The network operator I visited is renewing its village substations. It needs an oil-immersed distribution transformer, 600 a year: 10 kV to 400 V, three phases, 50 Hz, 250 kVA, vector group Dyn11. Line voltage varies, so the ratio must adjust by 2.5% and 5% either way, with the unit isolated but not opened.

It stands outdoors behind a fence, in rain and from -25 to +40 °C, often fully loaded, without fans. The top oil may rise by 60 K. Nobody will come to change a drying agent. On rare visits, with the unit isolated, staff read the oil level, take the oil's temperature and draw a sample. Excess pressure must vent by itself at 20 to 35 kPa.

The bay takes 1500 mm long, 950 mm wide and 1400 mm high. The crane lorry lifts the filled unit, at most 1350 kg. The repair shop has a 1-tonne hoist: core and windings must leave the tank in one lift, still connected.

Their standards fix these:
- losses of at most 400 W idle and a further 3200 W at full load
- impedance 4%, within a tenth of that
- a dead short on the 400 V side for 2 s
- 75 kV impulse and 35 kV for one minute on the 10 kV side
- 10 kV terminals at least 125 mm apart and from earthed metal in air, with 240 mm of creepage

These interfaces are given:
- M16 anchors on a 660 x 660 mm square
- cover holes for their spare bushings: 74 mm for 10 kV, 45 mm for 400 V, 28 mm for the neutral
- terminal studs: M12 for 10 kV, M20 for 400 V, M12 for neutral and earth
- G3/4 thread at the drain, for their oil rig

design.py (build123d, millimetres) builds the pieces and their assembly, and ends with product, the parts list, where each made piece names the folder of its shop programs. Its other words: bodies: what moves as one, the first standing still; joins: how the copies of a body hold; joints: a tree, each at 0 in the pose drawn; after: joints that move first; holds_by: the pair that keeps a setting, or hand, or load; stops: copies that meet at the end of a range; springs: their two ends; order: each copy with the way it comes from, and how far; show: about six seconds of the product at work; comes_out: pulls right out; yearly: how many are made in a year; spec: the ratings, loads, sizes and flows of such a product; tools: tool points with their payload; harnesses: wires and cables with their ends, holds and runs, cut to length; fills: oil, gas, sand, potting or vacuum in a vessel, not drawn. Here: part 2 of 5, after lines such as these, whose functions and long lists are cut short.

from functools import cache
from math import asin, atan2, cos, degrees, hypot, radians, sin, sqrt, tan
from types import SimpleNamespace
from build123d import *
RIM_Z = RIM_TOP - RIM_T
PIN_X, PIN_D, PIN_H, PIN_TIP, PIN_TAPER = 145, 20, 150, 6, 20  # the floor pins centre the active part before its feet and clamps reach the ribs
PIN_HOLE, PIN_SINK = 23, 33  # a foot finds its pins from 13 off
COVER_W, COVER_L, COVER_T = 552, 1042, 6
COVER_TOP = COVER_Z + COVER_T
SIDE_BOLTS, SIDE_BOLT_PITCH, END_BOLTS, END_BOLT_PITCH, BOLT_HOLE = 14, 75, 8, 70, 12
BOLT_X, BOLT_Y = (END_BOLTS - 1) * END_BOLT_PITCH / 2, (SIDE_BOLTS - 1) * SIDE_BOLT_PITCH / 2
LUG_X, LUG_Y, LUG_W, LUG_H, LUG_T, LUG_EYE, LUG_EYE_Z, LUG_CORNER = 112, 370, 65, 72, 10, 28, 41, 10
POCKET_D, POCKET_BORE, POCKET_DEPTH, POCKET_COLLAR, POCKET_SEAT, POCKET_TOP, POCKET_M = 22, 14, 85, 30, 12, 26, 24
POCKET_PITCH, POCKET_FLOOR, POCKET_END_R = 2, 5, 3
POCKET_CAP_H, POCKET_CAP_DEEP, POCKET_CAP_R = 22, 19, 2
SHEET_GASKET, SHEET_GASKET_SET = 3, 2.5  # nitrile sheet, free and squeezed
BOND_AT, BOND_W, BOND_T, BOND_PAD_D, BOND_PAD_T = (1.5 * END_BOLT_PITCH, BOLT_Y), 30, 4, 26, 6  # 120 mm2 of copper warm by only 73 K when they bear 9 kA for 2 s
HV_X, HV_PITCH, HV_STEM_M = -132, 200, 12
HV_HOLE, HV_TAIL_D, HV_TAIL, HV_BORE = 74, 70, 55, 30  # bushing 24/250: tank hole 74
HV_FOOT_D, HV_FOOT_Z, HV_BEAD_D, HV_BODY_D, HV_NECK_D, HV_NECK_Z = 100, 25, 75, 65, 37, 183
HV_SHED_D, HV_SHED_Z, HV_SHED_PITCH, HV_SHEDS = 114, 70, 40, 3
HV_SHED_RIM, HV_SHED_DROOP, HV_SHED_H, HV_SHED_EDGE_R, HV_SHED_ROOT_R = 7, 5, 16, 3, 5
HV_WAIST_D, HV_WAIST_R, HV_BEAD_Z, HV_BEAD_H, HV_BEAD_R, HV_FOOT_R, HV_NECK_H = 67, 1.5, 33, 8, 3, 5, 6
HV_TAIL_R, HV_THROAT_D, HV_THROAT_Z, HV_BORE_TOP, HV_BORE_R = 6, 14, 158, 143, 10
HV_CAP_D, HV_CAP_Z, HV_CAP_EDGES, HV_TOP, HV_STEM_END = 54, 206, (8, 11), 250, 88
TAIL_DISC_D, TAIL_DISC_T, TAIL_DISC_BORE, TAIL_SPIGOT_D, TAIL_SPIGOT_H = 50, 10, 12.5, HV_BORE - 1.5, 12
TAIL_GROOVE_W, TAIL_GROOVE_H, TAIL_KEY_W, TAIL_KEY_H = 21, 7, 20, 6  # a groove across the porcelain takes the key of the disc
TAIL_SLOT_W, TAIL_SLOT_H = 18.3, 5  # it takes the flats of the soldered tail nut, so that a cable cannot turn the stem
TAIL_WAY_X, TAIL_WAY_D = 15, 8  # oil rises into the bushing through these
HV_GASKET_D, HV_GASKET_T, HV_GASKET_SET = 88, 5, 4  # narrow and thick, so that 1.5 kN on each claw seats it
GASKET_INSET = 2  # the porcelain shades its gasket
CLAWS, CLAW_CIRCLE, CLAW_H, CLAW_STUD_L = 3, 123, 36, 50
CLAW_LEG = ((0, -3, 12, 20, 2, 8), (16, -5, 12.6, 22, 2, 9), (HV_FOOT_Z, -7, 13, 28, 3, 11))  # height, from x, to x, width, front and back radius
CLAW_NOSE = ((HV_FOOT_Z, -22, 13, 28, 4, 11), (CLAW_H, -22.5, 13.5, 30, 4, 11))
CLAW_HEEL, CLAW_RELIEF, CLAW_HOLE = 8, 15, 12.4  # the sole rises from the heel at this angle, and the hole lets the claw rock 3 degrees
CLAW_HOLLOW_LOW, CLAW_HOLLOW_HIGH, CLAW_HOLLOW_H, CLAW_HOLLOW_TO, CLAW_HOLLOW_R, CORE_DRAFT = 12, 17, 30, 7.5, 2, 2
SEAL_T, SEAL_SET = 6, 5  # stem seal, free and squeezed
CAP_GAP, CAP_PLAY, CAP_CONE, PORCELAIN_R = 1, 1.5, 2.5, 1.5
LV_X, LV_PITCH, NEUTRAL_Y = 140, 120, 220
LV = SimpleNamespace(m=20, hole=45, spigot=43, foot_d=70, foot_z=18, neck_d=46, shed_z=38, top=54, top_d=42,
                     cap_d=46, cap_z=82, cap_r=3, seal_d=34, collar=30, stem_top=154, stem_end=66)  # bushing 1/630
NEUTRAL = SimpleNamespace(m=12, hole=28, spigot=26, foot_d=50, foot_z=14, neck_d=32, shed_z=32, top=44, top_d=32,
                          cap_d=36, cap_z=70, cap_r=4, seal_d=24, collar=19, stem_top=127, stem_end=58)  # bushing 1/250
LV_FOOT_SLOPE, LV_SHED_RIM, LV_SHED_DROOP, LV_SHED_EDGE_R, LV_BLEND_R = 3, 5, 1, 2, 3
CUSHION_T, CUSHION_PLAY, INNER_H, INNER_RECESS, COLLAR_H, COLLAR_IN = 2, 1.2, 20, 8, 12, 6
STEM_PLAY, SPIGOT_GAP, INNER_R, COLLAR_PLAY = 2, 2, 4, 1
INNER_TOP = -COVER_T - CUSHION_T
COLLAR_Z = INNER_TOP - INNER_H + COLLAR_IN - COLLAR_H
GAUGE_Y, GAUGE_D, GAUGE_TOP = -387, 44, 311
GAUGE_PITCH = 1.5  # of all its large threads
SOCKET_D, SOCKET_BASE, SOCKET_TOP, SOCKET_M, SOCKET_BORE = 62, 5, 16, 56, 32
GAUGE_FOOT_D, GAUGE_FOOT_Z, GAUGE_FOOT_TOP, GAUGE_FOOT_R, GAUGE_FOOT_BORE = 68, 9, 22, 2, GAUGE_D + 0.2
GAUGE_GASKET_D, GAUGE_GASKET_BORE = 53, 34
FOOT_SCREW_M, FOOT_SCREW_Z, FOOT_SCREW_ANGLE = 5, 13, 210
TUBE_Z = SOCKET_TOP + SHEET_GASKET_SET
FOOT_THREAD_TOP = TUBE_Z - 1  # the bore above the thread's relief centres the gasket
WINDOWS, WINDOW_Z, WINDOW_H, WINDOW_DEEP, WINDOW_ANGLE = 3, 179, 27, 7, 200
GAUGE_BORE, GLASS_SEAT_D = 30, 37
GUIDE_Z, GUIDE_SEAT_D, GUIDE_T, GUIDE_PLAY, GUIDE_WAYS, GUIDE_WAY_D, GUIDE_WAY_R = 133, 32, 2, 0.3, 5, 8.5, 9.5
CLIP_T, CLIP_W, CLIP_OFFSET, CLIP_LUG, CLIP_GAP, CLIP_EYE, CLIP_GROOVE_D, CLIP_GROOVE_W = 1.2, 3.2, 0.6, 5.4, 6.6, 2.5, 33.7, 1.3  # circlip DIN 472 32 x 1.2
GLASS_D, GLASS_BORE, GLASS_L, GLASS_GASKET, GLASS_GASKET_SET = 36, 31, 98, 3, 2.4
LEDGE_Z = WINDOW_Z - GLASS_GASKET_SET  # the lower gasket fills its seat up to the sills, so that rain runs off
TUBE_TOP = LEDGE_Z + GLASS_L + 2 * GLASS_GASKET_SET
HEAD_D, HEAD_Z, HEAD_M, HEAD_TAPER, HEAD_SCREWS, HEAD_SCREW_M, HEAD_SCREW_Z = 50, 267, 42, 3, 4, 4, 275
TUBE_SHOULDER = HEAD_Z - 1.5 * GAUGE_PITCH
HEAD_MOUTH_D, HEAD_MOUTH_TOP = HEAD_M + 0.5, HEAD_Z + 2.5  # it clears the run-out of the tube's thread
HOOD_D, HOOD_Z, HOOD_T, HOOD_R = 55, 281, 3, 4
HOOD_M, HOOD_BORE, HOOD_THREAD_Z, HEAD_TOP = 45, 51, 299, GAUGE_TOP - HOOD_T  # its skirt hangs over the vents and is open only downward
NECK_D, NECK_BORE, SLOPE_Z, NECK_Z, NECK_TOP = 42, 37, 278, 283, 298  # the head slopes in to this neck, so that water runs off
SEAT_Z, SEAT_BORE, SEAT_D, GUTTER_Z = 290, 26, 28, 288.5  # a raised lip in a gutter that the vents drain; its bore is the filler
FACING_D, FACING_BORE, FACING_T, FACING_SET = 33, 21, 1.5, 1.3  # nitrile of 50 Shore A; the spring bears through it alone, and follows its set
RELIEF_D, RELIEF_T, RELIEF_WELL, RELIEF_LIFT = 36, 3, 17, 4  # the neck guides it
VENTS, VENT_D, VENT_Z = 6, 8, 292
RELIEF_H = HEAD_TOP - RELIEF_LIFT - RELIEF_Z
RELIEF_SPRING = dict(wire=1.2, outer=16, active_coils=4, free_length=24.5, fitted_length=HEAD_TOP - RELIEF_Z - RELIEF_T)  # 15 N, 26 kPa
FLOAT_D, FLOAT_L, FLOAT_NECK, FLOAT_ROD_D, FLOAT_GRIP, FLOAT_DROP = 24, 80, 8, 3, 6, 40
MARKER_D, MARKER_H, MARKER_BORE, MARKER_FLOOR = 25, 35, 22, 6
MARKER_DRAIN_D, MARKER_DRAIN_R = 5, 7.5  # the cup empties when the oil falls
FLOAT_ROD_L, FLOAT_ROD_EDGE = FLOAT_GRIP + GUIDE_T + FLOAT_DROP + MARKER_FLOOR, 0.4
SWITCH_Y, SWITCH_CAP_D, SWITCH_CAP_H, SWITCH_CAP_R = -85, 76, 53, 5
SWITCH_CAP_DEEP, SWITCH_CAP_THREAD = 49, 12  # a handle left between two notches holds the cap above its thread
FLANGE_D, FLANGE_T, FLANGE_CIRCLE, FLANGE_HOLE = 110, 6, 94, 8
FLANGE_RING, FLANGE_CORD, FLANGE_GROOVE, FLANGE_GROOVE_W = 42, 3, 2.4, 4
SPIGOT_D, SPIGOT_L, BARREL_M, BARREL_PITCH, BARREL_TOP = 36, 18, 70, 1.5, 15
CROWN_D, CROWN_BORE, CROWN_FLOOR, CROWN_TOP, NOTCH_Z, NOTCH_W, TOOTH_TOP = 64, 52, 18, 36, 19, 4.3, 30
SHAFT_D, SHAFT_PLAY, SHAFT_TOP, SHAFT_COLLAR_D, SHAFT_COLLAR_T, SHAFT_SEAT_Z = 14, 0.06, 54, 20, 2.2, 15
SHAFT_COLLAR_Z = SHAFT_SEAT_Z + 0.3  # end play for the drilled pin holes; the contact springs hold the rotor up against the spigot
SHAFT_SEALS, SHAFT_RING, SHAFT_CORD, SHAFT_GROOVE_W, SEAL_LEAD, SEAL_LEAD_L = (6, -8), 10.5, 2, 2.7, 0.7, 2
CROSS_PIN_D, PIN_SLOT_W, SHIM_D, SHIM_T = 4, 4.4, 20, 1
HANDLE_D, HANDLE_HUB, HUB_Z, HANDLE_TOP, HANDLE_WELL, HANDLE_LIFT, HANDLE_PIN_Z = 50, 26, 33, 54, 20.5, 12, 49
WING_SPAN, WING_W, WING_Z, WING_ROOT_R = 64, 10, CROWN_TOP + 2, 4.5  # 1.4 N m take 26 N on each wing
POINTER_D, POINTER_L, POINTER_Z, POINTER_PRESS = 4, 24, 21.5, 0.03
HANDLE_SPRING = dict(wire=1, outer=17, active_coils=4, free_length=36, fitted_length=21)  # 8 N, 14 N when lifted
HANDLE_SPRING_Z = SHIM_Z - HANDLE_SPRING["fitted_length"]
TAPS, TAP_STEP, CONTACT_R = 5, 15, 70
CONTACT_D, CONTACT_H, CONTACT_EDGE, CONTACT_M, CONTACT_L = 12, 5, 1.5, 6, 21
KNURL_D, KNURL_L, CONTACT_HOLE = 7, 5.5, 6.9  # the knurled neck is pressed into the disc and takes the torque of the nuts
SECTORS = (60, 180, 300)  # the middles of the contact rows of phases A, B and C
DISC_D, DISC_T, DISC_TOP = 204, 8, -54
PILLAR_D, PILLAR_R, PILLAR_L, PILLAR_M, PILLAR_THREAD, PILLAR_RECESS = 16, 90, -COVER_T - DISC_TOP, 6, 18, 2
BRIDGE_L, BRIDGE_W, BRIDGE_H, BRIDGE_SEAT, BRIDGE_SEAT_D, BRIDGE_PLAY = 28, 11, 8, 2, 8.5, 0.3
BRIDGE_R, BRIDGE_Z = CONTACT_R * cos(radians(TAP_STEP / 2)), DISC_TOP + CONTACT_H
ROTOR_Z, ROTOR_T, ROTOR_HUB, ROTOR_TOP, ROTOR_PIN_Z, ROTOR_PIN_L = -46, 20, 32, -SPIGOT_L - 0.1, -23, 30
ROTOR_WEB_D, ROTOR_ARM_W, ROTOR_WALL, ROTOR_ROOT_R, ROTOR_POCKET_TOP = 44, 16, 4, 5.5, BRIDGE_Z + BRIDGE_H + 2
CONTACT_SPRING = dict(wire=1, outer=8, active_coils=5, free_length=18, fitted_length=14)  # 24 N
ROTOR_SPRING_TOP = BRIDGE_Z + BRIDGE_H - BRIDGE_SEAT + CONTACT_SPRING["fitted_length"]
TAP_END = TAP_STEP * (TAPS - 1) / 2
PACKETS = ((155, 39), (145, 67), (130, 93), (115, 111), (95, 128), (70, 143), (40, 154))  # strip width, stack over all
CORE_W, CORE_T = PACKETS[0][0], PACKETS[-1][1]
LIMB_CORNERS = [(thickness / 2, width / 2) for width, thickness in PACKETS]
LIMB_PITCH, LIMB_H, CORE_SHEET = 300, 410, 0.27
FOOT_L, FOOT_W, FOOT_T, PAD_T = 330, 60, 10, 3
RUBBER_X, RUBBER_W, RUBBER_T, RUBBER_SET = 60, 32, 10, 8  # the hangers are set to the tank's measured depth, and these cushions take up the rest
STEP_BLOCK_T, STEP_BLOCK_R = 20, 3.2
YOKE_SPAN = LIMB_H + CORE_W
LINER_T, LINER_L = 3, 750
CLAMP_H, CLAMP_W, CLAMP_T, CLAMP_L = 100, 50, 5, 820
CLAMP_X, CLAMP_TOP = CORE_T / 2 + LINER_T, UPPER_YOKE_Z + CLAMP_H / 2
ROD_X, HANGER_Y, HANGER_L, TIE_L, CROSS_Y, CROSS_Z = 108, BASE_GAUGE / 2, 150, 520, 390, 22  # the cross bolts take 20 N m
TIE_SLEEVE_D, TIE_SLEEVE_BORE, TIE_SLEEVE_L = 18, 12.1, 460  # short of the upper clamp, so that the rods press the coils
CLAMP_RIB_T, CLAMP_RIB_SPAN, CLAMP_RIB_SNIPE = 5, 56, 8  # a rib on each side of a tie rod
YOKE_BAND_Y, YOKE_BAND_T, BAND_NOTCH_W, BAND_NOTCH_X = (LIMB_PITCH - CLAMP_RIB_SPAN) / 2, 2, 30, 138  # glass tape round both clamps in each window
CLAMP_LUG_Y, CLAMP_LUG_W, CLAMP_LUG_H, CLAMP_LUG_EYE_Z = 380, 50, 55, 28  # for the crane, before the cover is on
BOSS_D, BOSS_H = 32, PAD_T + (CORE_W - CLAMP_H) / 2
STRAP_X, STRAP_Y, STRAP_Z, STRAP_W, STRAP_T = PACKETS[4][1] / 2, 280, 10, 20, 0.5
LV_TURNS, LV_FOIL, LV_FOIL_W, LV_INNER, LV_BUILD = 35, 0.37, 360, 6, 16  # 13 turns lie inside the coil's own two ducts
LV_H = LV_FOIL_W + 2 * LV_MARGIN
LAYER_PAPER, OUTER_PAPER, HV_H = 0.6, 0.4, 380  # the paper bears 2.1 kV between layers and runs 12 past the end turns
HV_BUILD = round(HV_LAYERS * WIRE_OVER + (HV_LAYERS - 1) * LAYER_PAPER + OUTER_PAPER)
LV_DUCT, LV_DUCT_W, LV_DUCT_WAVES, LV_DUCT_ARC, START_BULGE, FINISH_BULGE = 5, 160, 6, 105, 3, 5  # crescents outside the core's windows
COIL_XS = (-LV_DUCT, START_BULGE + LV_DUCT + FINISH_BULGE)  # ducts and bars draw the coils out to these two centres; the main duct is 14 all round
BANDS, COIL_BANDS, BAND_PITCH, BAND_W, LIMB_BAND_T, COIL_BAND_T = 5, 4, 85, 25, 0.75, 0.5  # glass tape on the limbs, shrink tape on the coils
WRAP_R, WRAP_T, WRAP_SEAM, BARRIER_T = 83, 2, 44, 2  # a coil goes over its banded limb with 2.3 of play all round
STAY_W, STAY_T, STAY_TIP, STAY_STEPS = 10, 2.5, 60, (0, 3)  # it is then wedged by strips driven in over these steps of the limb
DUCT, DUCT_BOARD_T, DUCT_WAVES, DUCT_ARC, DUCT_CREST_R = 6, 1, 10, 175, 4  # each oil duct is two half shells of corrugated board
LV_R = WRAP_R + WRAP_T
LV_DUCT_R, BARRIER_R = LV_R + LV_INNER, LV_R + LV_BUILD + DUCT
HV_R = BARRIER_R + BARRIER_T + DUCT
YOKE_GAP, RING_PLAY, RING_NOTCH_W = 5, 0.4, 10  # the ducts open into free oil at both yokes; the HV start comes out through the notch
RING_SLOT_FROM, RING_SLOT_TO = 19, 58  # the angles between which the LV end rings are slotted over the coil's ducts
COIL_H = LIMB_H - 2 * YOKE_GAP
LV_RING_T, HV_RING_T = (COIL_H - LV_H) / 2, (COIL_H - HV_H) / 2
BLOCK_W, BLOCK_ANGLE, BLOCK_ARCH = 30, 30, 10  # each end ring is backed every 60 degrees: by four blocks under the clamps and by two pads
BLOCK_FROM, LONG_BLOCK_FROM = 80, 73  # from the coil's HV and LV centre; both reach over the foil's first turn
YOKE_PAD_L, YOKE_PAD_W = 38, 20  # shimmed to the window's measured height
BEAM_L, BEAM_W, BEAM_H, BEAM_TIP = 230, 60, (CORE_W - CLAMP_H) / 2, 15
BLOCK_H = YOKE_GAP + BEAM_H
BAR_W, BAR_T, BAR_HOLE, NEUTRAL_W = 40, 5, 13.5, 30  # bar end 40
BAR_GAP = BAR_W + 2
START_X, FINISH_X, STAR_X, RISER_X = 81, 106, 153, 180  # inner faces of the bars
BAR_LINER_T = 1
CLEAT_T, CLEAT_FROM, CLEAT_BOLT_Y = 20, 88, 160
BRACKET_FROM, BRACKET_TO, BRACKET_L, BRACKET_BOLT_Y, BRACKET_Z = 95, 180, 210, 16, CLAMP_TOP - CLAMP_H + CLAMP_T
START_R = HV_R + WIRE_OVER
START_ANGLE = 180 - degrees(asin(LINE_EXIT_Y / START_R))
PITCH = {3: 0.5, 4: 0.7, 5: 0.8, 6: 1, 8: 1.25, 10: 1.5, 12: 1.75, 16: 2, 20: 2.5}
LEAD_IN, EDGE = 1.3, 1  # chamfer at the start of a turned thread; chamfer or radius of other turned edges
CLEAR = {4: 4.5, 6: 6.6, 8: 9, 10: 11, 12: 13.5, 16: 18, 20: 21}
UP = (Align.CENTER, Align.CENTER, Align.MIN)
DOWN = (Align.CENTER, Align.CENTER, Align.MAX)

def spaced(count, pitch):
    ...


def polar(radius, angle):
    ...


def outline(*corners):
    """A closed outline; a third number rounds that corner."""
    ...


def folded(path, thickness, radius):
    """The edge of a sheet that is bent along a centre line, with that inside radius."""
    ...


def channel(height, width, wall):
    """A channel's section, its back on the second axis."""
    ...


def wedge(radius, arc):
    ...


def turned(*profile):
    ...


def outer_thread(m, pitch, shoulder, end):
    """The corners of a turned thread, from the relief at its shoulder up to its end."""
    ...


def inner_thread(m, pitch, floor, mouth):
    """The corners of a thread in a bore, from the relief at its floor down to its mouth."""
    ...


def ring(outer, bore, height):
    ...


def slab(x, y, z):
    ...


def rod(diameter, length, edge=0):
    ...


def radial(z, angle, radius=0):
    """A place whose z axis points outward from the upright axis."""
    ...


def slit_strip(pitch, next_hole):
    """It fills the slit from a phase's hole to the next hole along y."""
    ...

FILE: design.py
@cache
def make_phase_strip():
    return slit_strip(LV_PITCH, LV.hole)


def make_neutral_strip():
    return slit_strip(NEUTRAL_Y - LV_PITCH, NEUTRAL.hole)


def lifting_lug(width, height, eye_z):
    with BuildPart() as lug:
        with BuildSketch(Plane.YZ) as face:
            Rectangle(width, height, align=(Align.CENTER, Align.MIN))
            chamfer(face.vertices().group_by(Axis.Y)[-1], LUG_CORNER)
            with Locations((0, eye_z)):
                Circle(LUG_EYE / 2, mode=Mode.SUBTRACT)
        extrude(amount=LUG_T / 2, both=True)
    return lug.part


@cache
def make_lug():
    return lifting_lug(LUG_W, LUG_H, LUG_EYE_Z)


@cache
def make_boss():
    return ring(BOSS_D, 16, BOSS_H)


@cache
def make_bond_pad():
    return ring(BOND_PAD_D, BOLT_HOLE, BOND_PAD_T)


BOND_TOP, BOND_UNDER, BOND_BACK = COVER_TOP + BOND_PAD_T + BOND_T / 2, RIM_Z - BOND_PAD_T - BOND_T / 2, COVER_L / 2 - BOLT_Y + 2 * BOND_T
BOND_PATH = [(-BOND_W / 2, BOND_TOP), (BOND_BACK, BOND_TOP), (BOND_BACK, BOND_UNDER), (-BOND_W / 2, BOND_UNDER)]


def make_bond_strap():
    """Paint and gasket part the cover from the tank. One cover bolt presses this strap on a bare pad of each, which earths cover, clamps and core."""
    with BuildPart() as strap:
        extrude(Plane.YZ * folded(BOND_PATH, BOND_T, BOND_T), BOND_W / 2, both=True)
        with Locations((0, 0, BOND_TOP + BOND_T)):
            Hole(CLEAR[10] / 2)
    return strap.part


def make_pocket():
    r, collar, bore, floor = POCKET_D / 2, POCKET_COLLAR / 2, POCKET_BORE / 2, POCKET_FLOOR - POCKET_DEPTH
    return turned((0, -POCKET_DEPTH), (r, -POCKET_DEPTH, POCKET_END_R), (r, 0), (collar, 0), (collar, POCKET_SEAT),
                  *outer_thread(POCKET_M, POCKET_PITCH, POCKET_SEAT, POCKET_TOP), (bore, POCKET_TOP), (bore, floor + 0.3 * POCKET_BORE), (0, floor))


def make_pocket_cap():
    r = POCKET_COLLAR / 2
    return turned((r, 0), (r, POCKET_CAP_H, POCKET_CAP_R), (0, POCKET_CAP_H), (0, POCKET_CAP_DEEP), *inner_thread(POCKET_M, POCKET_PITCH, POCKET_CAP_DEEP, 0))


# ---- Bushings
@cache
def make_hv_insulator():
    body, rim, foot, waist, tail, neck = HV_BODY_D / 2, HV_SHED_D / 2, HV_FOOT_D / 2, HV_WAIST_D / 2, HV_TAIL_D / 2, HV_NECK_D / 2
    flange = [(tail, -HV_TAIL, HV_TAIL_R), (tail, HV_GASKET_SET), (foot, HV_GASKET_SET, PORCELAIN_R), (foot, HV_FOOT_Z, HV_FOOT_R), (waist, HV_FOOT_Z, HV_WAIST_R)]
    bead = [(waist, HV_BEAD_Z - HV_BEAD_H / 2, HV_WAIST_R), (HV_BEAD_D / 2, HV_BEAD_Z, HV_BEAD_R), (body, HV_BEAD_Z + HV_BEAD_H / 2, HV_BEAD_R)]
    sheds = []
    for i in range(HV_SHEDS):
        z = HV_SHED_Z + i * HV_SHED_PITCH
        root = (neck, HV_NECK_Z - HV_NECK_H) if i == HV_SHEDS - 1 else (body, z + HV_SHED_H)
        sheds += [(body, z + HV_SHED_DROOP, HV_SHED_ROOT_R), (rim, z, HV_SHED_EDGE_R), (rim, z + HV_SHED_RIM, HV_SHED_EDGE_R), (*root, HV_SHED_ROOT_R)]
    bore = [(HV_THROAT_D / 2, HV_NECK_Z), (HV_THROAT_D / 2, HV_THROAT_Z), (HV_BORE / 2, HV_BORE_TOP, HV_BORE_R), (HV_BORE / 2, -HV_TAIL)]
    with BuildPart() as insulator:
        add(turned(*flange, *bead, *sheds, (neck, HV_NECK_Z, EDGE), *bore))
        with Locations((0, 0, -HV_TAIL)):
            Box(TAIL_GROOVE_W, HV_FOOT_D, TAIL_GROOVE_H, align=UP, mode=Mode.SUBTRACT)
    return insulator.part


def stem_cap(outer, height, m, seal, lower_edge, upper_edge):
    """A porcelain cap whose cone presses the seal against stem and insulator."""
    bore, deep = (m + CAP_PLAY) / 2, SEAL_SET - CAP_GAP
    return turned((seal / 2 + CAP_CONE, 0), (outer / 2, 0, lower_edge), (outer / 2, height, upper_edge), (bore, height), (bore, deep), (seal / 2, deep))


@cache
def make_hv_cap():
    return stem_cap(HV_CAP_D, HV_CAP_Z - HV_NECK_Z - CAP_GAP, HV_STEM_M, NEUTRAL.seal_d, *HV_CAP_EDGES)


@cache
def make_hv_stem():
    return rod(HV_STEM_M, HV_TOP + HV_STEM_END, LEAD_IN)


@cache
def make_hv_gasket():
    return ring(HV_GASKET_D, HV_TAIL_D + 1, HV_GASKET_T)


@cache
def make_tail_disc():
    r, bore, spigot = TAIL_DISC_D / 2, TAIL_DISC_BORE / 2, TAIL_SPIGOT_D / 2
    with BuildPart() as disc:
        add(turned((bore, -TAIL_DISC_T), (r, -TAIL_DISC_T), (r, TAIL_KEY_H), (spigot, TAIL_KEY_H), (spigot, TAIL_SPIGOT_H - EDGE), (spigot - EDGE, TAIL_SPIGOT_H), (bore, TAIL_SPIGOT_H)))
        with GridLocations(TAIL_KEY_W + r, 0, 2, 1):
            Box(r, TAIL_DISC_D, TAIL_SPIGOT_H, align=UP, mode=Mode.SUBTRACT)
        with GridLocations(2 * TAIL_WAY_X, 0, 2, 1):
            Hole(TAIL_WAY_D / 2)
        with Locations((0, 0, -TAIL_DISC_T)):
            Box(TAIL_DISC_D + EDGE, TAIL_SLOT_W, TAIL_SLOT_H, align=UP, mode=Mode.SUBTRACT)
    return disc.part


@cache
def make_small_seal():
    return ring(NEUTRAL.seal_d, NEUTRAL.m, SEAL_T)


@cache
def make_large_seal():
    return ring(LV.seal_d, LV.m, SEAL_T)


def tapering(*rows):
    """A body through rounded sections: height, from x, to x, width, front and back radius."""
    with BuildPart() as body:
        for z, x0, x1, width, front, back in rows:
            with BuildSketch(Plane.XY.offset(z)):
                add(outline((x0, -width / 2, front), (x1, -width / 2, back), (x1, width / 2, back), (x0, width / 2, front)))
        loft(ruled=True)
    return body.part


def claw_hollow(reach):
    """The room round the stud, which widens for that length toward the insulator."""
    low, high, under = CLAW_HOLLOW_LOW / 2, CLAW_HOLLOW_HIGH / 2, -2 * CLAW_HOLLOW_R
    section = outline((low, under), (high, CLAW_HOLLOW_H), (-high, CLAW_HOLLOW_H), (-low, under))
    with BuildPart() as room:
        extrude(Plane.YZ.offset(CLAW_HOLLOW_TO) * section, reach, dir=(-1, 0, 0), taper=-CORE_DRAFT)
        fillet(room.edges() - room.edges().group_by(Axis.X)[0], CLAW_HOLLOW_R)
    return room.part


@cache
def make_claw():
    """A lever: only its heel, outside the stud, stands on the cover, so its nose follows the insulator's foot with a third of the nut's 4.5 kN (9 N m)."""
    with BuildPart() as claw:
        add(tapering(*CLAW_LEG))
        add(tapering(*CLAW_NOSE))
        add(claw_hollow(CLAW_H), mode=Mode.SUBTRACT)
        with Locations(Location((CLAW_HEEL, 0, 0), (0, CLAW_RELIEF, 0))):
            Box(CLAW_H, CLAW_H, CLAW_H, align=DOWN, mode=Mode.SUBTRACT)
        with BuildSketch(Plane.XY.offset(CLAW_H)):
            Circle(CLAW_HOLE / 2)
        extrude(amount=HV_FOOT_Z - CLAW_H, taper=CORE_DRAFT, mode=Mode.SUBTRACT)
    return claw.part


def outer_insulator(size):
    bore, spigot, foot, neck = (size.m + STEM_PLAY) / 2, size.spigot / 2, size.foot_d / 2, size.neck_d / 2
    end = INNER_TOP - INNER_RECESS + SPIGOT_GAP
    flange = [(spigot, SHEET_GASKET_SET), (foot, SHEET_GASKET_SET, PORCELAIN_R), (foot, size.foot_z, LV_BLEND_R), (neck, size.foot_z + LV_FOOT_SLOPE, LV_BLEND_R)]
    shed = [(neck, size.shed_z + LV_SHED_DROOP, LV_BLEND_R), (foot, size.shed_z, LV_SHED_EDGE_R), (foot, size.shed_z + LV_SHED_RIM, LV_SHED_EDGE_R)]
    return turned((bore, end), (spigot, end, EDGE), *flange, *shed, (size.top_d / 2, size.top), (bore, size.top))


def inner_insulator(size):
    """Its hexagon keeps the stem from turning."""
    with BuildPart() as inner:
        Cylinder(size.foot_d / 2, INNER_H, align=DOWN)
        fillet(inner.edges().sort_by(Axis.Z)[0], INNER_R)
        CounterBoreHole((size.m + STEM_PLAY) / 2, size.hole / 2, INNER_RECESS)
        with BuildSketch(Plane.XY.offset(-INNER_H)):
            RegularPolygon((size.collar + COLLAR_PLAY) / 2, 6, major_radius=False)
        extrude(amount=COLLAR_IN, mode=Mode.SUBTRACT)
    return inner.part


def collared_stem(size):
    with BuildPart() as stem:
        with Locations((0, 0, -size.stem_end)):
            Cylinder(size.m / 2, size.stem_top + size.stem_end, align=UP)
        chamfer(stem.edges().filter_by(GeomType.CIRCLE), LEAD_IN)
        with BuildSketch(Plane.XY.offset(COLLAR_Z)):
            RegularPolygon(size.collar / 2, 6, major_radius=False)
        extrude(amount=COLLAR_H)
    return stem.part


@cache
def make_lv_insulator():
    return outer_insulator(LV)


@cache
def make_lv_inner():
    return inner_insulator(LV)


@cache
def make_lv_cap():
    return stem_cap(LV.cap_d, LV.cap_z - LV.top - CAP_GAP, LV.m, LV.seal_d, PORCELAIN_R, LV.cap_r)


@cache
def make_lv_stem():
    return collared_stem(LV)


@cache
def make_lv_gasket():
    return ring(LV.foot_d - 2 * GASKET_INSET, LV.spigot, SHEET_GASKET)


@cache
def make_lv_cushion():
    return ring(LV.foot_d, LV.spigot + CUSHION_PLAY, CUSHION_T)


def make_neutral_insulator():
    return outer_insulator(NEUTRAL)


def make_neutral_inner():
    return inner_insulator(NEUTRAL)


def make_neutral_cap():
    return stem_cap(NEUTRAL.cap_d, NEUTRAL.cap_z - NEUTRAL.top - CAP_GAP, NEUTRAL.m, NEUTRAL.seal_d, PORCELAIN_R, NEUTRAL.cap_r)


def make_neutral_stem():
    return collared_stem(NEUTRAL)


def make_neutral_gasket():
    return ring(NEUTRAL.foot_d - 2 * GASKET_INSET, NEUTRAL.spigot, SHEET_GASKET)


def make_neutral_cushion():
    return ring(NEUTRAL.foot_d, NEUTRAL.spigot + CUSHION_PLAY, CUSHION_T)


# ---- Oil gauge
def make_gauge_socket():
    r, bore = SOCKET_D / 2, SOCKET_BORE / 2
    return turned((bore, 0), (r, 0), (r, SOCKET_BASE), *outer_thread(SOCKET_M, GAUGE_PITCH, SOCKET_BASE, SOCKET_TOP), (bore, SOCKET_TOP))


def make_gauge_gasket():
    return ring(GAUGE_GASKET_D, GAUGE_GASKET_BORE, SHEET_GASKET)


def make_gauge_foot():
    r, bore, room = GAUGE_FOOT_D / 2, GAUGE_FOOT_BORE / 2, (SOCKET_M - GAUGE_PITCH) / 2
    with BuildPart() as foot:
        add(turned((r, GAUGE_FOOT_Z, EDGE), (r, GAUGE_FOOT_TOP, GAUGE_FOOT_R), (bore, GAUGE_FOOT_TOP), (bore, TUBE_Z), (room, TUBE_Z), (room, FOOT_THREAD_TOP),
                   *inner_thread(SOCKET_M, GAUGE_PITCH, FOOT_THREAD_TOP, GAUGE_FOOT_Z)))
        with Locations(radial(FOOT_SCREW_Z, 0, r)):
            Hole(FOOT_SCREW_M / 2, r)
    return foot.part


def make_gauge_tube():
    r, thread, seat, guide, bore = GAUGE_D / 2, HEAD_M / 2, GLASS_SEAT_D / 2, GUIDE_SEAT_D / 2, GAUGE_BORE / 2
    with BuildPart() as tube:
        add(turned((guide, TUBE_Z), (r, TUBE_Z), (r, TUBE_SHOULDER), (thread, TUBE_SHOULDER), (thread, TUBE_TOP - EDGE), (thread - EDGE, TUBE_TOP), (seat, TUBE_TOP),
                   (seat, LEDGE_Z), (bore, LEDGE_Z), (bore, GUIDE_Z + GUIDE_T), (guide, GUIDE_Z + GUIDE_T)))
        with Locations((0, 0, GUIDE_Z)):
            Cylinder(CLIP_GROOVE_D / 2, CLIP_GROOVE_W, align=DOWN, mode=Mode.SUBTRACT)
        with BuildSketch(Plane.XY.offset(WINDOW_Z)):
            with PolarLocations(r, WINDOWS):
                Rectangle(2 * WINDOW_DEEP, GAUGE_D)
        extrude(amount=WINDOW_H, mode=Mode.SUBTRACT)
    return tube.part


def make_gauge_glass():
    return ring(GLASS_D, GLASS_BORE, GLASS_L)


@cache
def make_glass_gasket():
    return ring(GLASS_SEAT_D, GAUGE_BORE, GLASS_GASKET)


def make_float_guide():
    with BuildPart() as guide:
        add(ring(GUIDE_SEAT_D - GUIDE_PLAY, FLOAT_ROD_D + GUIDE_PLAY, GUIDE_T))
        with PolarLocations(GUIDE_WAY_R, GUIDE_WAYS):
            Hole(GUIDE_WAY_D / 2)
    return guide.part


def make_float_rod():
    return rod(FLOAT_ROD_D, FLOAT_ROD_L, FLOAT_ROD_EDGE)


def make_marker():
    with BuildPart() as marker:
        Cylinder(MARKER_D / 2, MARKER_H, align=UP)
        with Locations((0, 0, MARKER_H)):
            CounterBoreHole(FLOAT_ROD_D / 2, MARKER_BORE / 2, MARKER_H - MARKER_FLOOR)
        with PolarLocations(MARKER_DRAIN_R, 2):
            Hole(MARKER_DRAIN_D / 2)
    return marker.part


HEAD_SCREW_SEATS = [radial(HEAD_SCREW_Z, i * 360 / HEAD_SCREWS, HEAD_D / 2) for i in range(HEAD_SCREWS)]
VENT_MOUTHS = [radial(VENT_Z, (i + 0.5) * 360 / VENTS, NECK_D / 2) for i in range(VENTS)]
VENT_DEEP = (NECK_D - NECK_BORE) / 2 + EDGE


def make_gauge_head():
    r, neck, thread, bore, lip = HEAD_D / 2, NECK_D / 2, HOOD_M / 2, NECK_BORE / 2, SEAT_D / 2
    outside = [(r - HEAD_TAPER / 2, HEAD_Z), (r, HEAD_Z + HEAD_TAPER), (r, SLOPE_Z), (neck, NECK_Z), (neck, NECK_TOP), (thread, NECK_TOP),
               (thread, HEAD_TOP - EDGE), (thread - EDGE, HEAD_TOP)]
    seat = [(bore, HEAD_TOP), (bore, GUTTER_Z), (lip, GUTTER_Z), (lip, SEAT_Z), (SEAT_BORE / 2, SEAT_Z), (SEAT_BORE / 2, TUBE_TOP)]
    vent = turned((0, 0), (VENT_D / 2, 0), (VENT_D / 2, -VENT_DEEP), (0, -VENT_DEEP - 0.3 * VENT_D))
    with BuildPart() as head:
        add(turned(*outside, *seat, *inner_thread(HEAD_M, GAUGE_PITCH, TUBE_TOP, HEAD_MOUTH_TOP), (HEAD_MOUTH_D / 2, HEAD_MOUTH_TOP), (HEAD_MOUTH_D / 2, HEAD_Z)))
        with Locations(*VENT_MOUTHS):
            add(vent, mode=Mode.SUBTRACT)
        with Locations(*HEAD_SCREW_SEATS):
            Hole(HEAD_SCREW_M / 2, r / 2)
    return head.part


def make_relief_facing():
    return ring(FACING_D, FACING_BORE, FACING_T)


def make_relief_disc():
    with BuildPart() as disc:
        add(rod(RELIEF_D, RELIEF_H, EDGE / 2))
        with Locations((0, 0, RELIEF_H)):
            Hole(RELIEF_WELL / 2, RELIEF_H - RELIEF_T)
    return disc.part


def coil_spring(spring):
    """The room that its coils fill"""
    return ring(spring["outer"], spring["outer"] - 2 * spring["wire"], spring["fitted_length"])


def make_relief_spring():
    return coil_spring(RELIEF_SPRING)


def make_relief_hood():
    r, skirt = HOOD_D / 2, HOOD_BORE / 2
    return turned((r, HOOD_Z, EDGE), (r, GAUGE_TOP, HOOD_R), (0, GAUGE_TOP), (0, HEAD_TOP), *inner_thread(HOOD_M, GAUGE_PITCH, HEAD_TOP, HOOD_THREAD_Z),
                  (skirt, HOOD_THREAD_Z), (skirt, HOOD_Z))


# ---- Tap switch
def make_switch_body():
    bore, spigot, crown, recess = SHAFT_D / 2, SPIGOT_D / 2, CROWN_D / 2, (SHAFT_COLLAR_D + EDGE) / 2
    with BuildPart() as body:
        add(turned((bore, -SPIGOT_L), (spigot - EDGE, -SPIGOT_L), (spigot, EDGE - SPIGOT_L), (spigot, 0), (FLANGE_D / 2, 0), (FLANGE_D / 2, FLANGE_T),
                   *outer_thread(BARREL_M, BARREL_PITCH, FLANGE_T, BARREL_TOP), (crown, BARREL_TOP), (crown, CROWN_TOP), (CROWN_BORE / 2, CROWN_TOP),
                   (CROWN_BORE / 2, CROWN_FLOOR), (recess, CROWN_FLOOR), (recess, SHAFT_SEAT_Z), (bore + SEAL_LEAD, SHAFT_SEAT_Z), (bore, SHAFT_SEAT_Z - SEAL_LEAD_L)))
        add(ring(FLANGE_RING + 2 * FLANGE_GROOVE_W, FLANGE_RING, FLANGE_GROOVE), mode=Mode.SUBTRACT)
        extrude(Pos(0, 0, TOOTH_TOP) * wedge(CROWN_D, 2 * TAP_END), CROWN_TOP, dir=(0, 0, 1), mode=Mode.SUBTRACT)  # the walls left are the end stops
        with BuildSketch(Plane.XY.offset(NOTCH_Z)):
            with PolarLocations((CROWN_D + CROWN_BORE) / 4, TAPS, -TAP_END, TAPS * TAP_STEP):
                Rectangle(CROWN_D - CROWN_BORE, NOTCH_W)
        extrude(amount=CROWN_TOP, mode=Mode.SUBTRACT)
        with PolarLocations(FLANGE_CIRCLE / 2, 3, SECTORS[0]):
            Hole(FLANGE_HOLE / 2)
    return body.part


def make_switch_shaft():
    with BuildPart() as shaft:
        with Locations((0, 0, ROTOR_Z)):
            Cylinder((SHAFT_D - SHAFT_PLAY) / 2, SHAFT_TOP - ROTOR_Z, align=UP)
        chamfer(shaft.edges().filter_by(GeomType.CIRCLE), EDGE)
        with Locations((0, 0, SHAFT_COLLAR_Z)):
            Cylinder(SHAFT_COLLAR_D / 2, SHAFT_COLLAR_T, align=UP)
        with BuildSketch(*[Plane.XY.offset(z) for z in SHAFT_SEALS]):  # grooves for the O-rings
            Circle(SHAFT_D)
            Circle(SHAFT_RING / 2, mode=Mode.SUBTRACT)
        extrude(amount=SHAFT_GROOVE_W / 2, both=True, mode=Mode.SUBTRACT)
        with Locations(radial(HANDLE_PIN_Z, 90), radial(ROTOR_PIN_Z, 90)):
            Hole(CROSS_PIN_D / 2)
    return shaft.part


def handle_wings():
    with BuildSketch() as wings:
        SlotOverall(WING_SPAN, WING_W)
        Circle(HANDLE_HUB / 2)
        fillet([v for v in wings.vertices() if abs(v.X) < HANDLE_HUB / 2], WING_ROOT_R)
    return wings.sketch


def handle_slot():
    """The cross pin drives in this slot and ends the lift."""
    with BuildSketch(Plane.XZ) as slot:
        with Locations((0, HANDLE_PIN_Z - (HANDLE_LIFT + CROSS_PIN_D - PIN_SLOT_W) / 2)):
            SlotCenterToCenter(HANDLE_LIFT, PIN_SLOT_W, rotation=90)
    return slot.sketch


def make_tap_handle():
    with BuildPart() as handle:
        with Locations((0, 0, CROWN_FLOOR)):
            Cylinder(HANDLE_D / 2, HUB_Z - CROWN_FLOOR, align=UP)
        extrude(Pos(0, 0, HUB_Z) * handle_wings(), HANDLE_TOP - HUB_Z)
        with Locations((0, 0, HUB_Z)):  # the wings clear the crown
            add(ring(BARREL_M, HANDLE_D, WING_Z - HUB_Z), mode=Mode.SUBTRACT)
        with Locations((0, 0, HANDLE_TOP)):
            CounterBoreHole(SHAFT_D / 2, HANDLE_WELL / 2, HANDLE_TOP - HANDLE_SPRING_Z)
        extrude(handle_slot(), HANDLE_HUB, both=True, mode=Mode.SUBTRACT)
        with Locations(radial(POINTER_Z, 0, HANDLE_D / 2)):
            Hole((POINTER_D - POINTER_PRESS) / 2, HANDLE_D / 2)
    return handle.part


def make_handle_spring():
    return coil_spring(HANDLE_SPRING)


def make_switch_cap():
    r, room = SWITCH_CAP_D / 2, (BARREL_M - BARREL_PITCH) / 2
    return turned((r, 0), (r, SWITCH_CAP_H, SWITCH_CAP_R), (0, SWITCH_CAP_H), (0, SWITCH_CAP_DEEP), (room, SWITCH_CAP_DEEP), (room, SWITCH_CAP_THREAD),
                  *inner_thread(BARREL_M, BARREL_PITCH, SWITCH_CAP_THREAD, 0))


def rotor_spider():
    with BuildSketch() as spider:
        Circle(ROTOR_WEB_D / 2)
        with PolarLocations(BRIDGE_R / 2, 3, SECTORS[0]):
            Rectangle(BRIDGE_R, ROTOR_ARM_W)
        with PolarLocations(BRIDGE_R, 3, SECTORS[0]):
            Rectangle(BRIDGE_W + 2 * ROTOR_WALL, BRIDGE_L + 2 * ROTOR_WALL)
        at_web, at_head, *outer = spider.vertices().filter_by(lambda v: abs(v.Y) > 1).group_by(lambda v: round(hypot(v.X, v.Y)))
        for corners, radius in ((at_web + at_head, ROTOR_ROOT_R), (outer[0] + outer[1], ROTOR_WALL)):
            fillet([spider.vertices().sort_by_distance(corner)[0] for corner in corners], radius)
    return spider.sketch


def rotor_pockets():
    with BuildSketch() as pockets:
        with PolarLocations(BRIDGE_R, 3, SECTORS[0]):
            SlotOverall(BRIDGE_L + BRIDGE_PLAY, BRIDGE_W + BRIDGE_PLAY, rotation=90)
    return pockets.sketch


def make_rotor():
    under = Plane.XY.offset(ROTOR_Z)
    with BuildPart() as rotor:
        extrude(under * rotor_spider(), ROTOR_T, dir=(0, 0, 1))
        with Locations(under):
            Cylinder(ROTOR_HUB / 2, ROTOR_TOP - ROTOR_Z, align=UP)
            Hole(SHAFT_D / 2)
        extrude(under * rotor_pockets(), ROTOR_POCKET_TOP - ROTOR_Z, dir=(0, 0, 1), mode=Mode.SUBTRACT)
        with BuildSketch(under):
            with PolarLocations(BRIDGE_R, 3, SECTORS[0]):
                Circle(BRIDGE_SEAT_D / 2)
        extrude(amount=ROTOR_SPRING_TOP - ROTOR_Z, mode=Mode.SUBTRACT)
        with Locations(radial(ROTOR_PIN_Z, 90)):
            Hole(CROSS_PIN_D / 2)
    return rotor.part


@cache
def make_bridge():
    with BuildPart() as bridge:
        with BuildSketch():
            SlotOverall(BRIDGE_L, BRIDGE_W, rotation=90)
        extrude(amount=BRIDGE_H)
        chamfer(bridge.edges().group_by(Axis.Z)[0], EDGE)
        with Locations((0, 0, BRIDGE_H)):
            Hole(BRIDGE_SEAT_D / 2, BRIDGE_SEAT)
    return bridge.part

@cache
def make_contact_spring():
    return coil_spring(CONTACT_SPRING)


CONTACT_ANGLES = [middle + angle for middle in SECTORS for angle in spaced(TAPS + 1, TAP_STEP)]


def make_contact_disc():
    with BuildPart() as disc:
        with BuildSketch():
            Circle(DISC_D / 2)
            Circle(ROTOR_HUB / 2, mode=Mode.SUBTRACT)
            with Locations(*[polar(CONTACT_R, angle) for angle in CONTACT_ANGLES]):
                Circle(CONTACT_HOLE / 2, mode=Mode.SUBTRACT)
            with PolarLocations(PILLAR_R, 3):
                Circle(CLEAR[PILLAR_M] / 2, mode=Mode.SUBTRACT)
        extrude(amount=-DISC_T)
    return disc.part


@cache
def make_contact():
    r, shank, neck = CONTACT_D / 2, CONTACT_M / 2, KNURL_D / 2
    return turned((0, -CONTACT_L), (shank, -CONTACT_L), (shank, -KNURL_L), (neck, -KNURL_L), (neck, 0), (r, 0), (r, CONTACT_H, CONTACT_EDGE), (0, CONTACT_H))


@cache
def make_pillar():
    with BuildPart() as pillar:
        Cylinder(PILLAR_D / 2, PILLAR_L, align=UP)
        Hole((PILLAR_M - PITCH[PILLAR_M]) / 2)
        Hole(PILLAR_M / 2, PILLAR_THREAD)
        with Locations((0, 0, PILLAR_L)):  # the recess takes the weld stud's flange
            CounterBoreHole(PILLAR_M / 2, FLANGE_HOLE / 2, PILLAR_RECESS, PILLAR_THREAD)
    return pillar.part


# ---- Core: mitred strips in seven widths, stacked along x
def stacked(shape):
    """The solid of a stack; shape gives the outline of a strip from its half width."""
    with BuildPart() as stack:
        for width, thickness in PACKETS:
            extrude(Plane.YZ * outline(*shape(width / 2)), thickness / 2, both=True)
    return stack.part


@cache
def make_bottom_yoke():
    y = LIMB_PITCH
    return stacked(lambda h: [(-y - h, -h), (y + h, -h), (y - h, h), (h, h), (0, 0), (-h, h), (h - y, h)])


def make_top_yoke():
    with BuildPart() as yoke:
        add(make_bottom_yoke(), rotation=(180, 0, 0))
        with Locations((STRAP_X + STRAP_T / 2, STRAP_Y, STRAP_Z)):  # the earth strap is tucked in here
            Box(STRAP_T, STRAP_W, CORE_W, align=UP, mode=Mode.SUBTRACT)
    return yoke.part


@cache
def make_outer_limb():
    z = YOKE_SPAN / 2
    return stacked(lambda h: [(h, -z - h), (h, z + h), (-h, z - h), (-h, h - z)])


def make_centre_limb():
    z = YOKE_SPAN / 2
    return stacked(lambda h: [(0, -z), (h, h - z), (h, z - h), (0, z), (-h, z - h), (-h, h - z)])


# Place along y and thread of what passes through the top flange and through the bottom flange.
LOWER_CLAMP_HOLES = [(LIMB_PITCH / 2, 12)], [(HANGER_Y, 16)]
UPPER_CLAMP_HOLES = ([(HANGER_Y, 16), (CLEAT_BOLT_Y, 8), (STRAP_Y, 8)],
                     [(LIMB_PITCH / 2, 12), (BRACKET_BOLT_Y, 8), (LIMB_PITCH - BRACKET_BOLT_Y, 8), (LIMB_PITCH + BRACKET_BOLT_Y, 8)])


def yoke_clamp(top_holes, bottom_holes):
    with BuildPart() as clamp:
        extrude(Plane.XZ * channel(CLAMP_H, CLAMP_W, CLAMP_T), CLAMP_L / 2, both=True)
        with BuildSketch(Plane.YZ):
            with GridLocations(2 * CROSS_Y, 2 * CROSS_Z, 2, 2):
                Circle(CLEAR[12] / 2)
        extrude(amount=CLAMP_T, mode=Mode.SUBTRACT)
        for z, holes in ((CLAMP_H / 2, top_holes), (-CLAMP_H / 2, bottom_holes)):
            for y, m in holes:
                with Locations((ROD_X - CLAMP_X, -y, z), (ROD_X - CLAMP_X, y, z)):
                    Cylinder(CLEAR[m] / 2, 3 * CLAMP_T, mode=Mode.SUBTRACT)
    return clamp.part


@cache
def make_lower_clamp():
    return yoke_clamp(*LOWER_CLAMP_HOLES)


@cache
def make_upper_clamp():
    return yoke_clamp(*UPPER_CLAMP_HOLES)


@cache
def make_clamp_rib():
    """Its inner corners clear the roots of the channel."""
    with BuildPart() as rib:
        with BuildSketch(Plane.XZ) as face:
            Rectangle(CLAMP_W - CLAMP_T, CLAMP_H - 2 * CLAMP_T, align=(Align.MIN, Align.CENTER))
            chamfer(face.vertices().group_by(Axis.X)[0], CLAMP_RIB_SNIPE)
        extrude(amount=CLAMP_RIB_T / 2, both=True)
    return rib.part


@cache
def make_clamp_lug():
    return lifting_lug(CLAMP_LUG_W, CLAMP_LUG_H, CLAMP_LUG_EYE_Z)


@cache
def make_clamp_liner():
    return slab(LINER_T, LINER_L, CLAMP_H)


FOOT_MOUTHS = [Location((x, 0, 0), (180, 0, 0)) for x in (-PIN_X, PIN_X)]


@cache
def make_core_foot():
    with BuildPart() as foot:
        Box(FOOT_L, FOOT_W, FOOT_T, align=UP)
        with Locations(*FOOT_MOUTHS):  # the countersinks find the floor pins
            CounterSinkHole(PIN_HOLE / 2, PIN_SINK / 2, counter_sink_angle=90)
    return foot.part


@cache
def make_foot_pad():
    return slab(CORE_T, FOOT_W, PAD_T)


@cache
def make_step_block():
    """Lying on its side: each tread carries one of the bottom yoke's narrower packets."""
    stairs, z = [], 0
    for (_, inside), (width, _) in zip(PACKETS, PACKETS[1:-1]):
        x, tread = inside / 2 + STEP_BLOCK_R, (CORE_W - width) / 2
        stairs += [(x, z, STEP_BLOCK_R) if z else (x, z), (x, tread)]
        z = tread
    back = CORE_T / 2 - EDGE
    with BuildPart() as block:
        extrude(outline(*stairs, (back, z), (back, 0)), STEP_BLOCK_T, dir=(0, 0, 1))
    return block.part


@cache
def make_foot_cushion():
    return slab(RUBBER_W, RUBBER_W, RUBBER_T)


@cache
def make_end_packing():
    """It fills the steps of an outer limb beside a cross bolt, so that the bolt does not lever the clamp off the yoke."""
    stairs = []
    for (width, thickness), (narrower, _) in zip(PACKETS[1:], PACKETS[2:]):
        stairs += [(thickness / 2, width / 2 + STEP_BLOCK_R, STEP_BLOCK_R), (thickness / 2, narrower / 2 + STEP_BLOCK_R)]
    end = LINER_L / 2 - LIMB_PITCH
    with BuildPart() as packing:
        extrude(outline((stairs[0][0], end), *stairs[1:], (CORE_T / 2, stairs[-1][1]), (CORE_T / 2, end)), STEP_BLOCK_T / 2, both=True)
    return packing.part


def band(corners, thickness):
    """Tape drawn tight over these corners and their mirror images."""
    corners = [(sx * x, sy * y) for x, y in corners for sx in (-1, 1) for sy in (-1, 1)]
    inside = outline(*sorted(corners, key=lambda corner: atan2(corner[1], corner[0])))
    with BuildPart() as tape:
        with BuildSketch():
            offset(inside, thickness, kind=Kind.INTERSECTION)
            add(inside, mode=Mode.SUBTRACT)
        extrude(amount=BAND_W / 2, both=True)
    return tape.part


@cache
def make_yoke_band():
    return band([(CLAMP_X + CLAMP_W, CLAMP_H / 2), LIMB_CORNERS[0]], YOKE_BAND_T)


@cache
def make_tie_sleeve():
    return ring(TIE_SLEEVE_D, TIE_SLEEVE_BORE, TIE_SLEEVE_L)


def make_earth_strap():
    x, z = STRAP_X + STRAP_T / 2, (CLAMP_H + STRAP_T) / 2
    with BuildPart() as strap:
        extrude(Plane.XZ * folded([(x, STRAP_Z), (x, z), (ROD_X + STRAP_W / 2, z)], STRAP_T, STRAP_T), STRAP_W / 2, both=True)
        with Locations((ROD_X, 0, z)):
            Hole(CLEAR[8] / 2)
    return strap.part


# ---- Coils, each about the middle of its limb
def oval(radius, first, last):
    """Two half circles about those places on the x axis."""
    with BuildSketch() as sketch:
        SlotCenterPoint(((first + last) / 2, 0), (last, 0), 2 * radius)
    return sketch.sketch


def sleeve(radius, build, height):
    with BuildPart() as part:
        with BuildSketch():
            add(oval(radius + build, *COIL_XS))
            add(oval(radius, *COIL_XS), mode=Mode.SUBTRACT)
        extrude(amount=height / 2, both=True)
    return part.part


def round_coil(angle):
    """The centre of the coil's half that lies that way, its x axis outward."""
    return Pos(COIL_XS[0] if 90 < angle < 270 else COIL_XS[1], 0) * Rot(0, 0, angle)


def stay_seat(step, sx, sy):
    """On the band where it spans that step of the limb, its x axis outward."""
    (x0, y0), (x1, y1) = LIMB_CORNERS[step:step + 2]
    angle = atan2(x1 - x0, y0 - y1)
    return Rot(0, 0, degrees(atan2(sy * sin(angle), sx * cos(angle)))) * Pos(x0 * cos(angle) + y0 * sin(angle) + LIMB_BAND_T + STAY_T / 2, 0, -COIL_H / 2)


STAYS = [stay_seat(step, sx, sy) for step in STAY_STEPS for sx in (-1, 1) for sy in (-1, 1)]
STAY_TIP_L = STAY_T * tan(radians(STAY_TIP))


@cache
def make_limb_stay():
    """Its bevel rides over the edges of the bands."""
    x = STAY_T / 2
    with BuildPart() as stay:
        extrude(Plane.XZ * outline((x, 0), (x, COIL_H), (-x, COIL_H), (-x, STAY_TIP_L)), STAY_W / 2, both=True)
    return stay.part


@cache
def make_limb_band():
    return band(LIMB_CORNERS, LIMB_BAND_T)


@cache
def make_limb_wrap():
    with BuildPart() as wrap:
        Cylinder(LV_R, COIL_H)
        Hole(WRAP_R)
        extrude(wedge(LIMB_PITCH, WRAP_SEAM), COIL_H, both=True, mode=Mode.SUBTRACT)  # the start bar and its welds lie in its seam
    return wrap.part


@cache
def make_bar_liner():
    return slab(BAR_LINER_T, BAR_W, COIL_H)


@cache
def make_lv_coil():
    with BuildPart() as coil:
        with BuildSketch():
            add(oval(LV_R + LV_BUILD, *COIL_XS))
            Circle(LV_R, mode=Mode.SUBTRACT)
        extrude(amount=LV_H / 2, both=True)
        with BuildSketch():  # the two ducts
            add(oval(LV_DUCT_R, -LV_DUCT, START_BULGE + LV_DUCT))
            Rectangle(LIMB_PITCH, LV_DUCT_W, mode=Mode.INTERSECT)
            add(oval(LV_DUCT_R, 0, START_BULGE), mode=Mode.SUBTRACT)
        extrude(amount=LV_H / 2, both=True, mode=Mode.SUBTRACT)
        with Locations((START_X + BAR_T / 2, 0), (FINISH_X + BAR_T / 2, 0)):  # the bars, joined across the foil's whole width
            Box(BAR_T, BAR_W, LV_H, mode=Mode.SUBTRACT)
    return coil.part


@cache
def make_barrier_tube():
    return sleeve(BARRIER_R, BARRIER_T, COIL_H)


def waves(inner, outer, count=DUCT_WAVES, arc=DUCT_ARC, shift=0):
    """The zigzag of a corrugated board whose rounded crests touch two walls; the outer wall's centre is shifted along x."""
    crest = DUCT_CREST_R + DUCT_BOARD_T
    centres = [Vector(polar(outer - crest, angle)) + (shift, 0) if i % 2 else Vector(polar(inner + crest, angle))
               for i, angle in enumerate(spaced(2 * count + 3, arc / (2 * count + 1)))]
    flanks = []
    for i, (a, b) in enumerate(zip(centres, centres[1:])):
        lean = degrees(asin((2 * crest - DUCT_BOARD_T) / (b - a).length))
        flanks.append(((a + b) / 2, (b - a).rotate(Axis.Z, lean if i % 2 else -lean)))
    tips = [p + u * ((q - p).cross(v).Z / u.cross(v).Z) for (p, u), (q, v) in zip(flanks, flanks[1:])]
    return [flanks[0][0], *tips, flanks[-1][0]]


def duct_board(path, height=COIL_H):
    with BuildPart() as board:
        extrude(folded(path, DUCT_BOARD_T, DUCT_CREST_R), height / 2, both=True)
    return board.part


INNER_WAVES, OUTER_WAVES = waves(BARRIER_R - DUCT, BARRIER_R), waves(HV_R - DUCT, HV_R)
LV_WAVES = waves(LV_DUCT_R, LV_DUCT_R, LV_DUCT_WAVES, LV_DUCT_ARC, LV_DUCT)


@cache
def make_lv_duct_board():
    return duct_board(LV_WAVES, LV_H)


@cache
def make_inner_duct_board():
    return duct_board(INNER_WAVES)


@cache
def make_outer_duct_board():
    return duct_board(OUTER_WAVES)


@cache
def make_hv_coil():
    return sleeve(HV_R, HV_BUILD, HV_H)


@cache
def make_coil_band():
    return sleeve(HV_R + HV_BUILD, COIL_BAND_T, BAND_W)


RING_SLOTS = [CenterArc((-LV_DUCT / 2, 0), LV_DUCT_R, 180 - RING_SLOT_TO, 2 * RING_SLOT_TO),
              *[CenterArc((START_BULGE + LV_DUCT / 2, 0), LV_DUCT_R, start, RING_SLOT_TO - RING_SLOT_FROM) for start in (RING_SLOT_FROM, -RING_SLOT_TO)]]


@cache
def make_lv_end_ring():
    """It backs every turn of the foil; its slots keep the coil's ducts open, and its gap lets the bars pass."""
    with BuildPart() as end:
        with BuildSketch():
            add(oval(LV_R + LV_BUILD, *COIL_XS))
            Circle(LV_R + RING_PLAY / 2, mode=Mode.SUBTRACT)
            Rectangle(LIMB_PITCH, BAR_GAP, align=(Align.MIN, Align.CENTER), mode=Mode.SUBTRACT)
            for arc in RING_SLOTS:
                SlotArc(arc, LV_DUCT, mode=Mode.SUBTRACT)
        extrude(amount=LV_RING_T / 2, both=True)
    return end.part


RING_NOTCH = round_coil(START_ANGLE) * Pos(START_R, 0)


@cache
def make_hv_end_ring():
    with BuildPart() as end:
        add(sleeve(HV_R, HV_BUILD, HV_RING_T))
        with Locations(RING_NOTCH):
            Hole(RING_NOTCH_W / 2)
            Box(RING_NOTCH_W, RING_NOTCH_W, HV_RING_T, align=(Align.MAX, Align.CENTER, Align.CENTER), mode=Mode.SUBTRACT)
    return end.part


def coil_block(inner):
    """Lying on its side: it stands on both end rings, and its arch leaves the main duct open."""
    with BuildPart() as block:
        with BuildSketch():
            with Locations((inner, 0)):
                Rectangle(HV_R + HV_BUILD - inner, BLOCK_H, align=(Align.MIN, Align.MIN))
            with Locations((BARRIER_R + BARRIER_T / 2, 0)):
                SlotOverall(2 * BLOCK_ARCH, 2 * DUCT + BARRIER_T, rotation=90, mode=Mode.SUBTRACT)
        extrude(amount=BLOCK_W / 2, both=True)
    return block.part


@cache
def make_coil_block():
    return coil_block(BLOCK_FROM)


@cache
def make_long_coil_block():
    return coil_block(LONG_BLOCK_FROM)


@cache
def make_yoke_pad():
    return slab(YOKE_PAD_L, YOKE_PAD_W, YOKE_GAP)


@cache
def make_band_pad():
    """A thinner pad, for where a yoke band passes over the middle coil."""
    return slab(YOKE_PAD_L, YOKE_PAD_W, YOKE_GAP - YOKE_BAND_T)


@cache
def make_press_beam():
    """Lying on its side: beyond the yoke's end it spans from clamp to clamp, and backs the pads of an outer coil; the LV pad keeps it from tipping."""
    half = [(YOKE_PAD_L / 2, 0), (BEAM_L / 2, BEAM_H - BEAM_TIP), (BEAM_L / 2, BEAM_H)]
    with BuildPart() as beam:
        extrude(outline(*half, *[(-x, z) for x, z in reversed(half)]), BEAM_W / 2, both=True)
    return beam.part
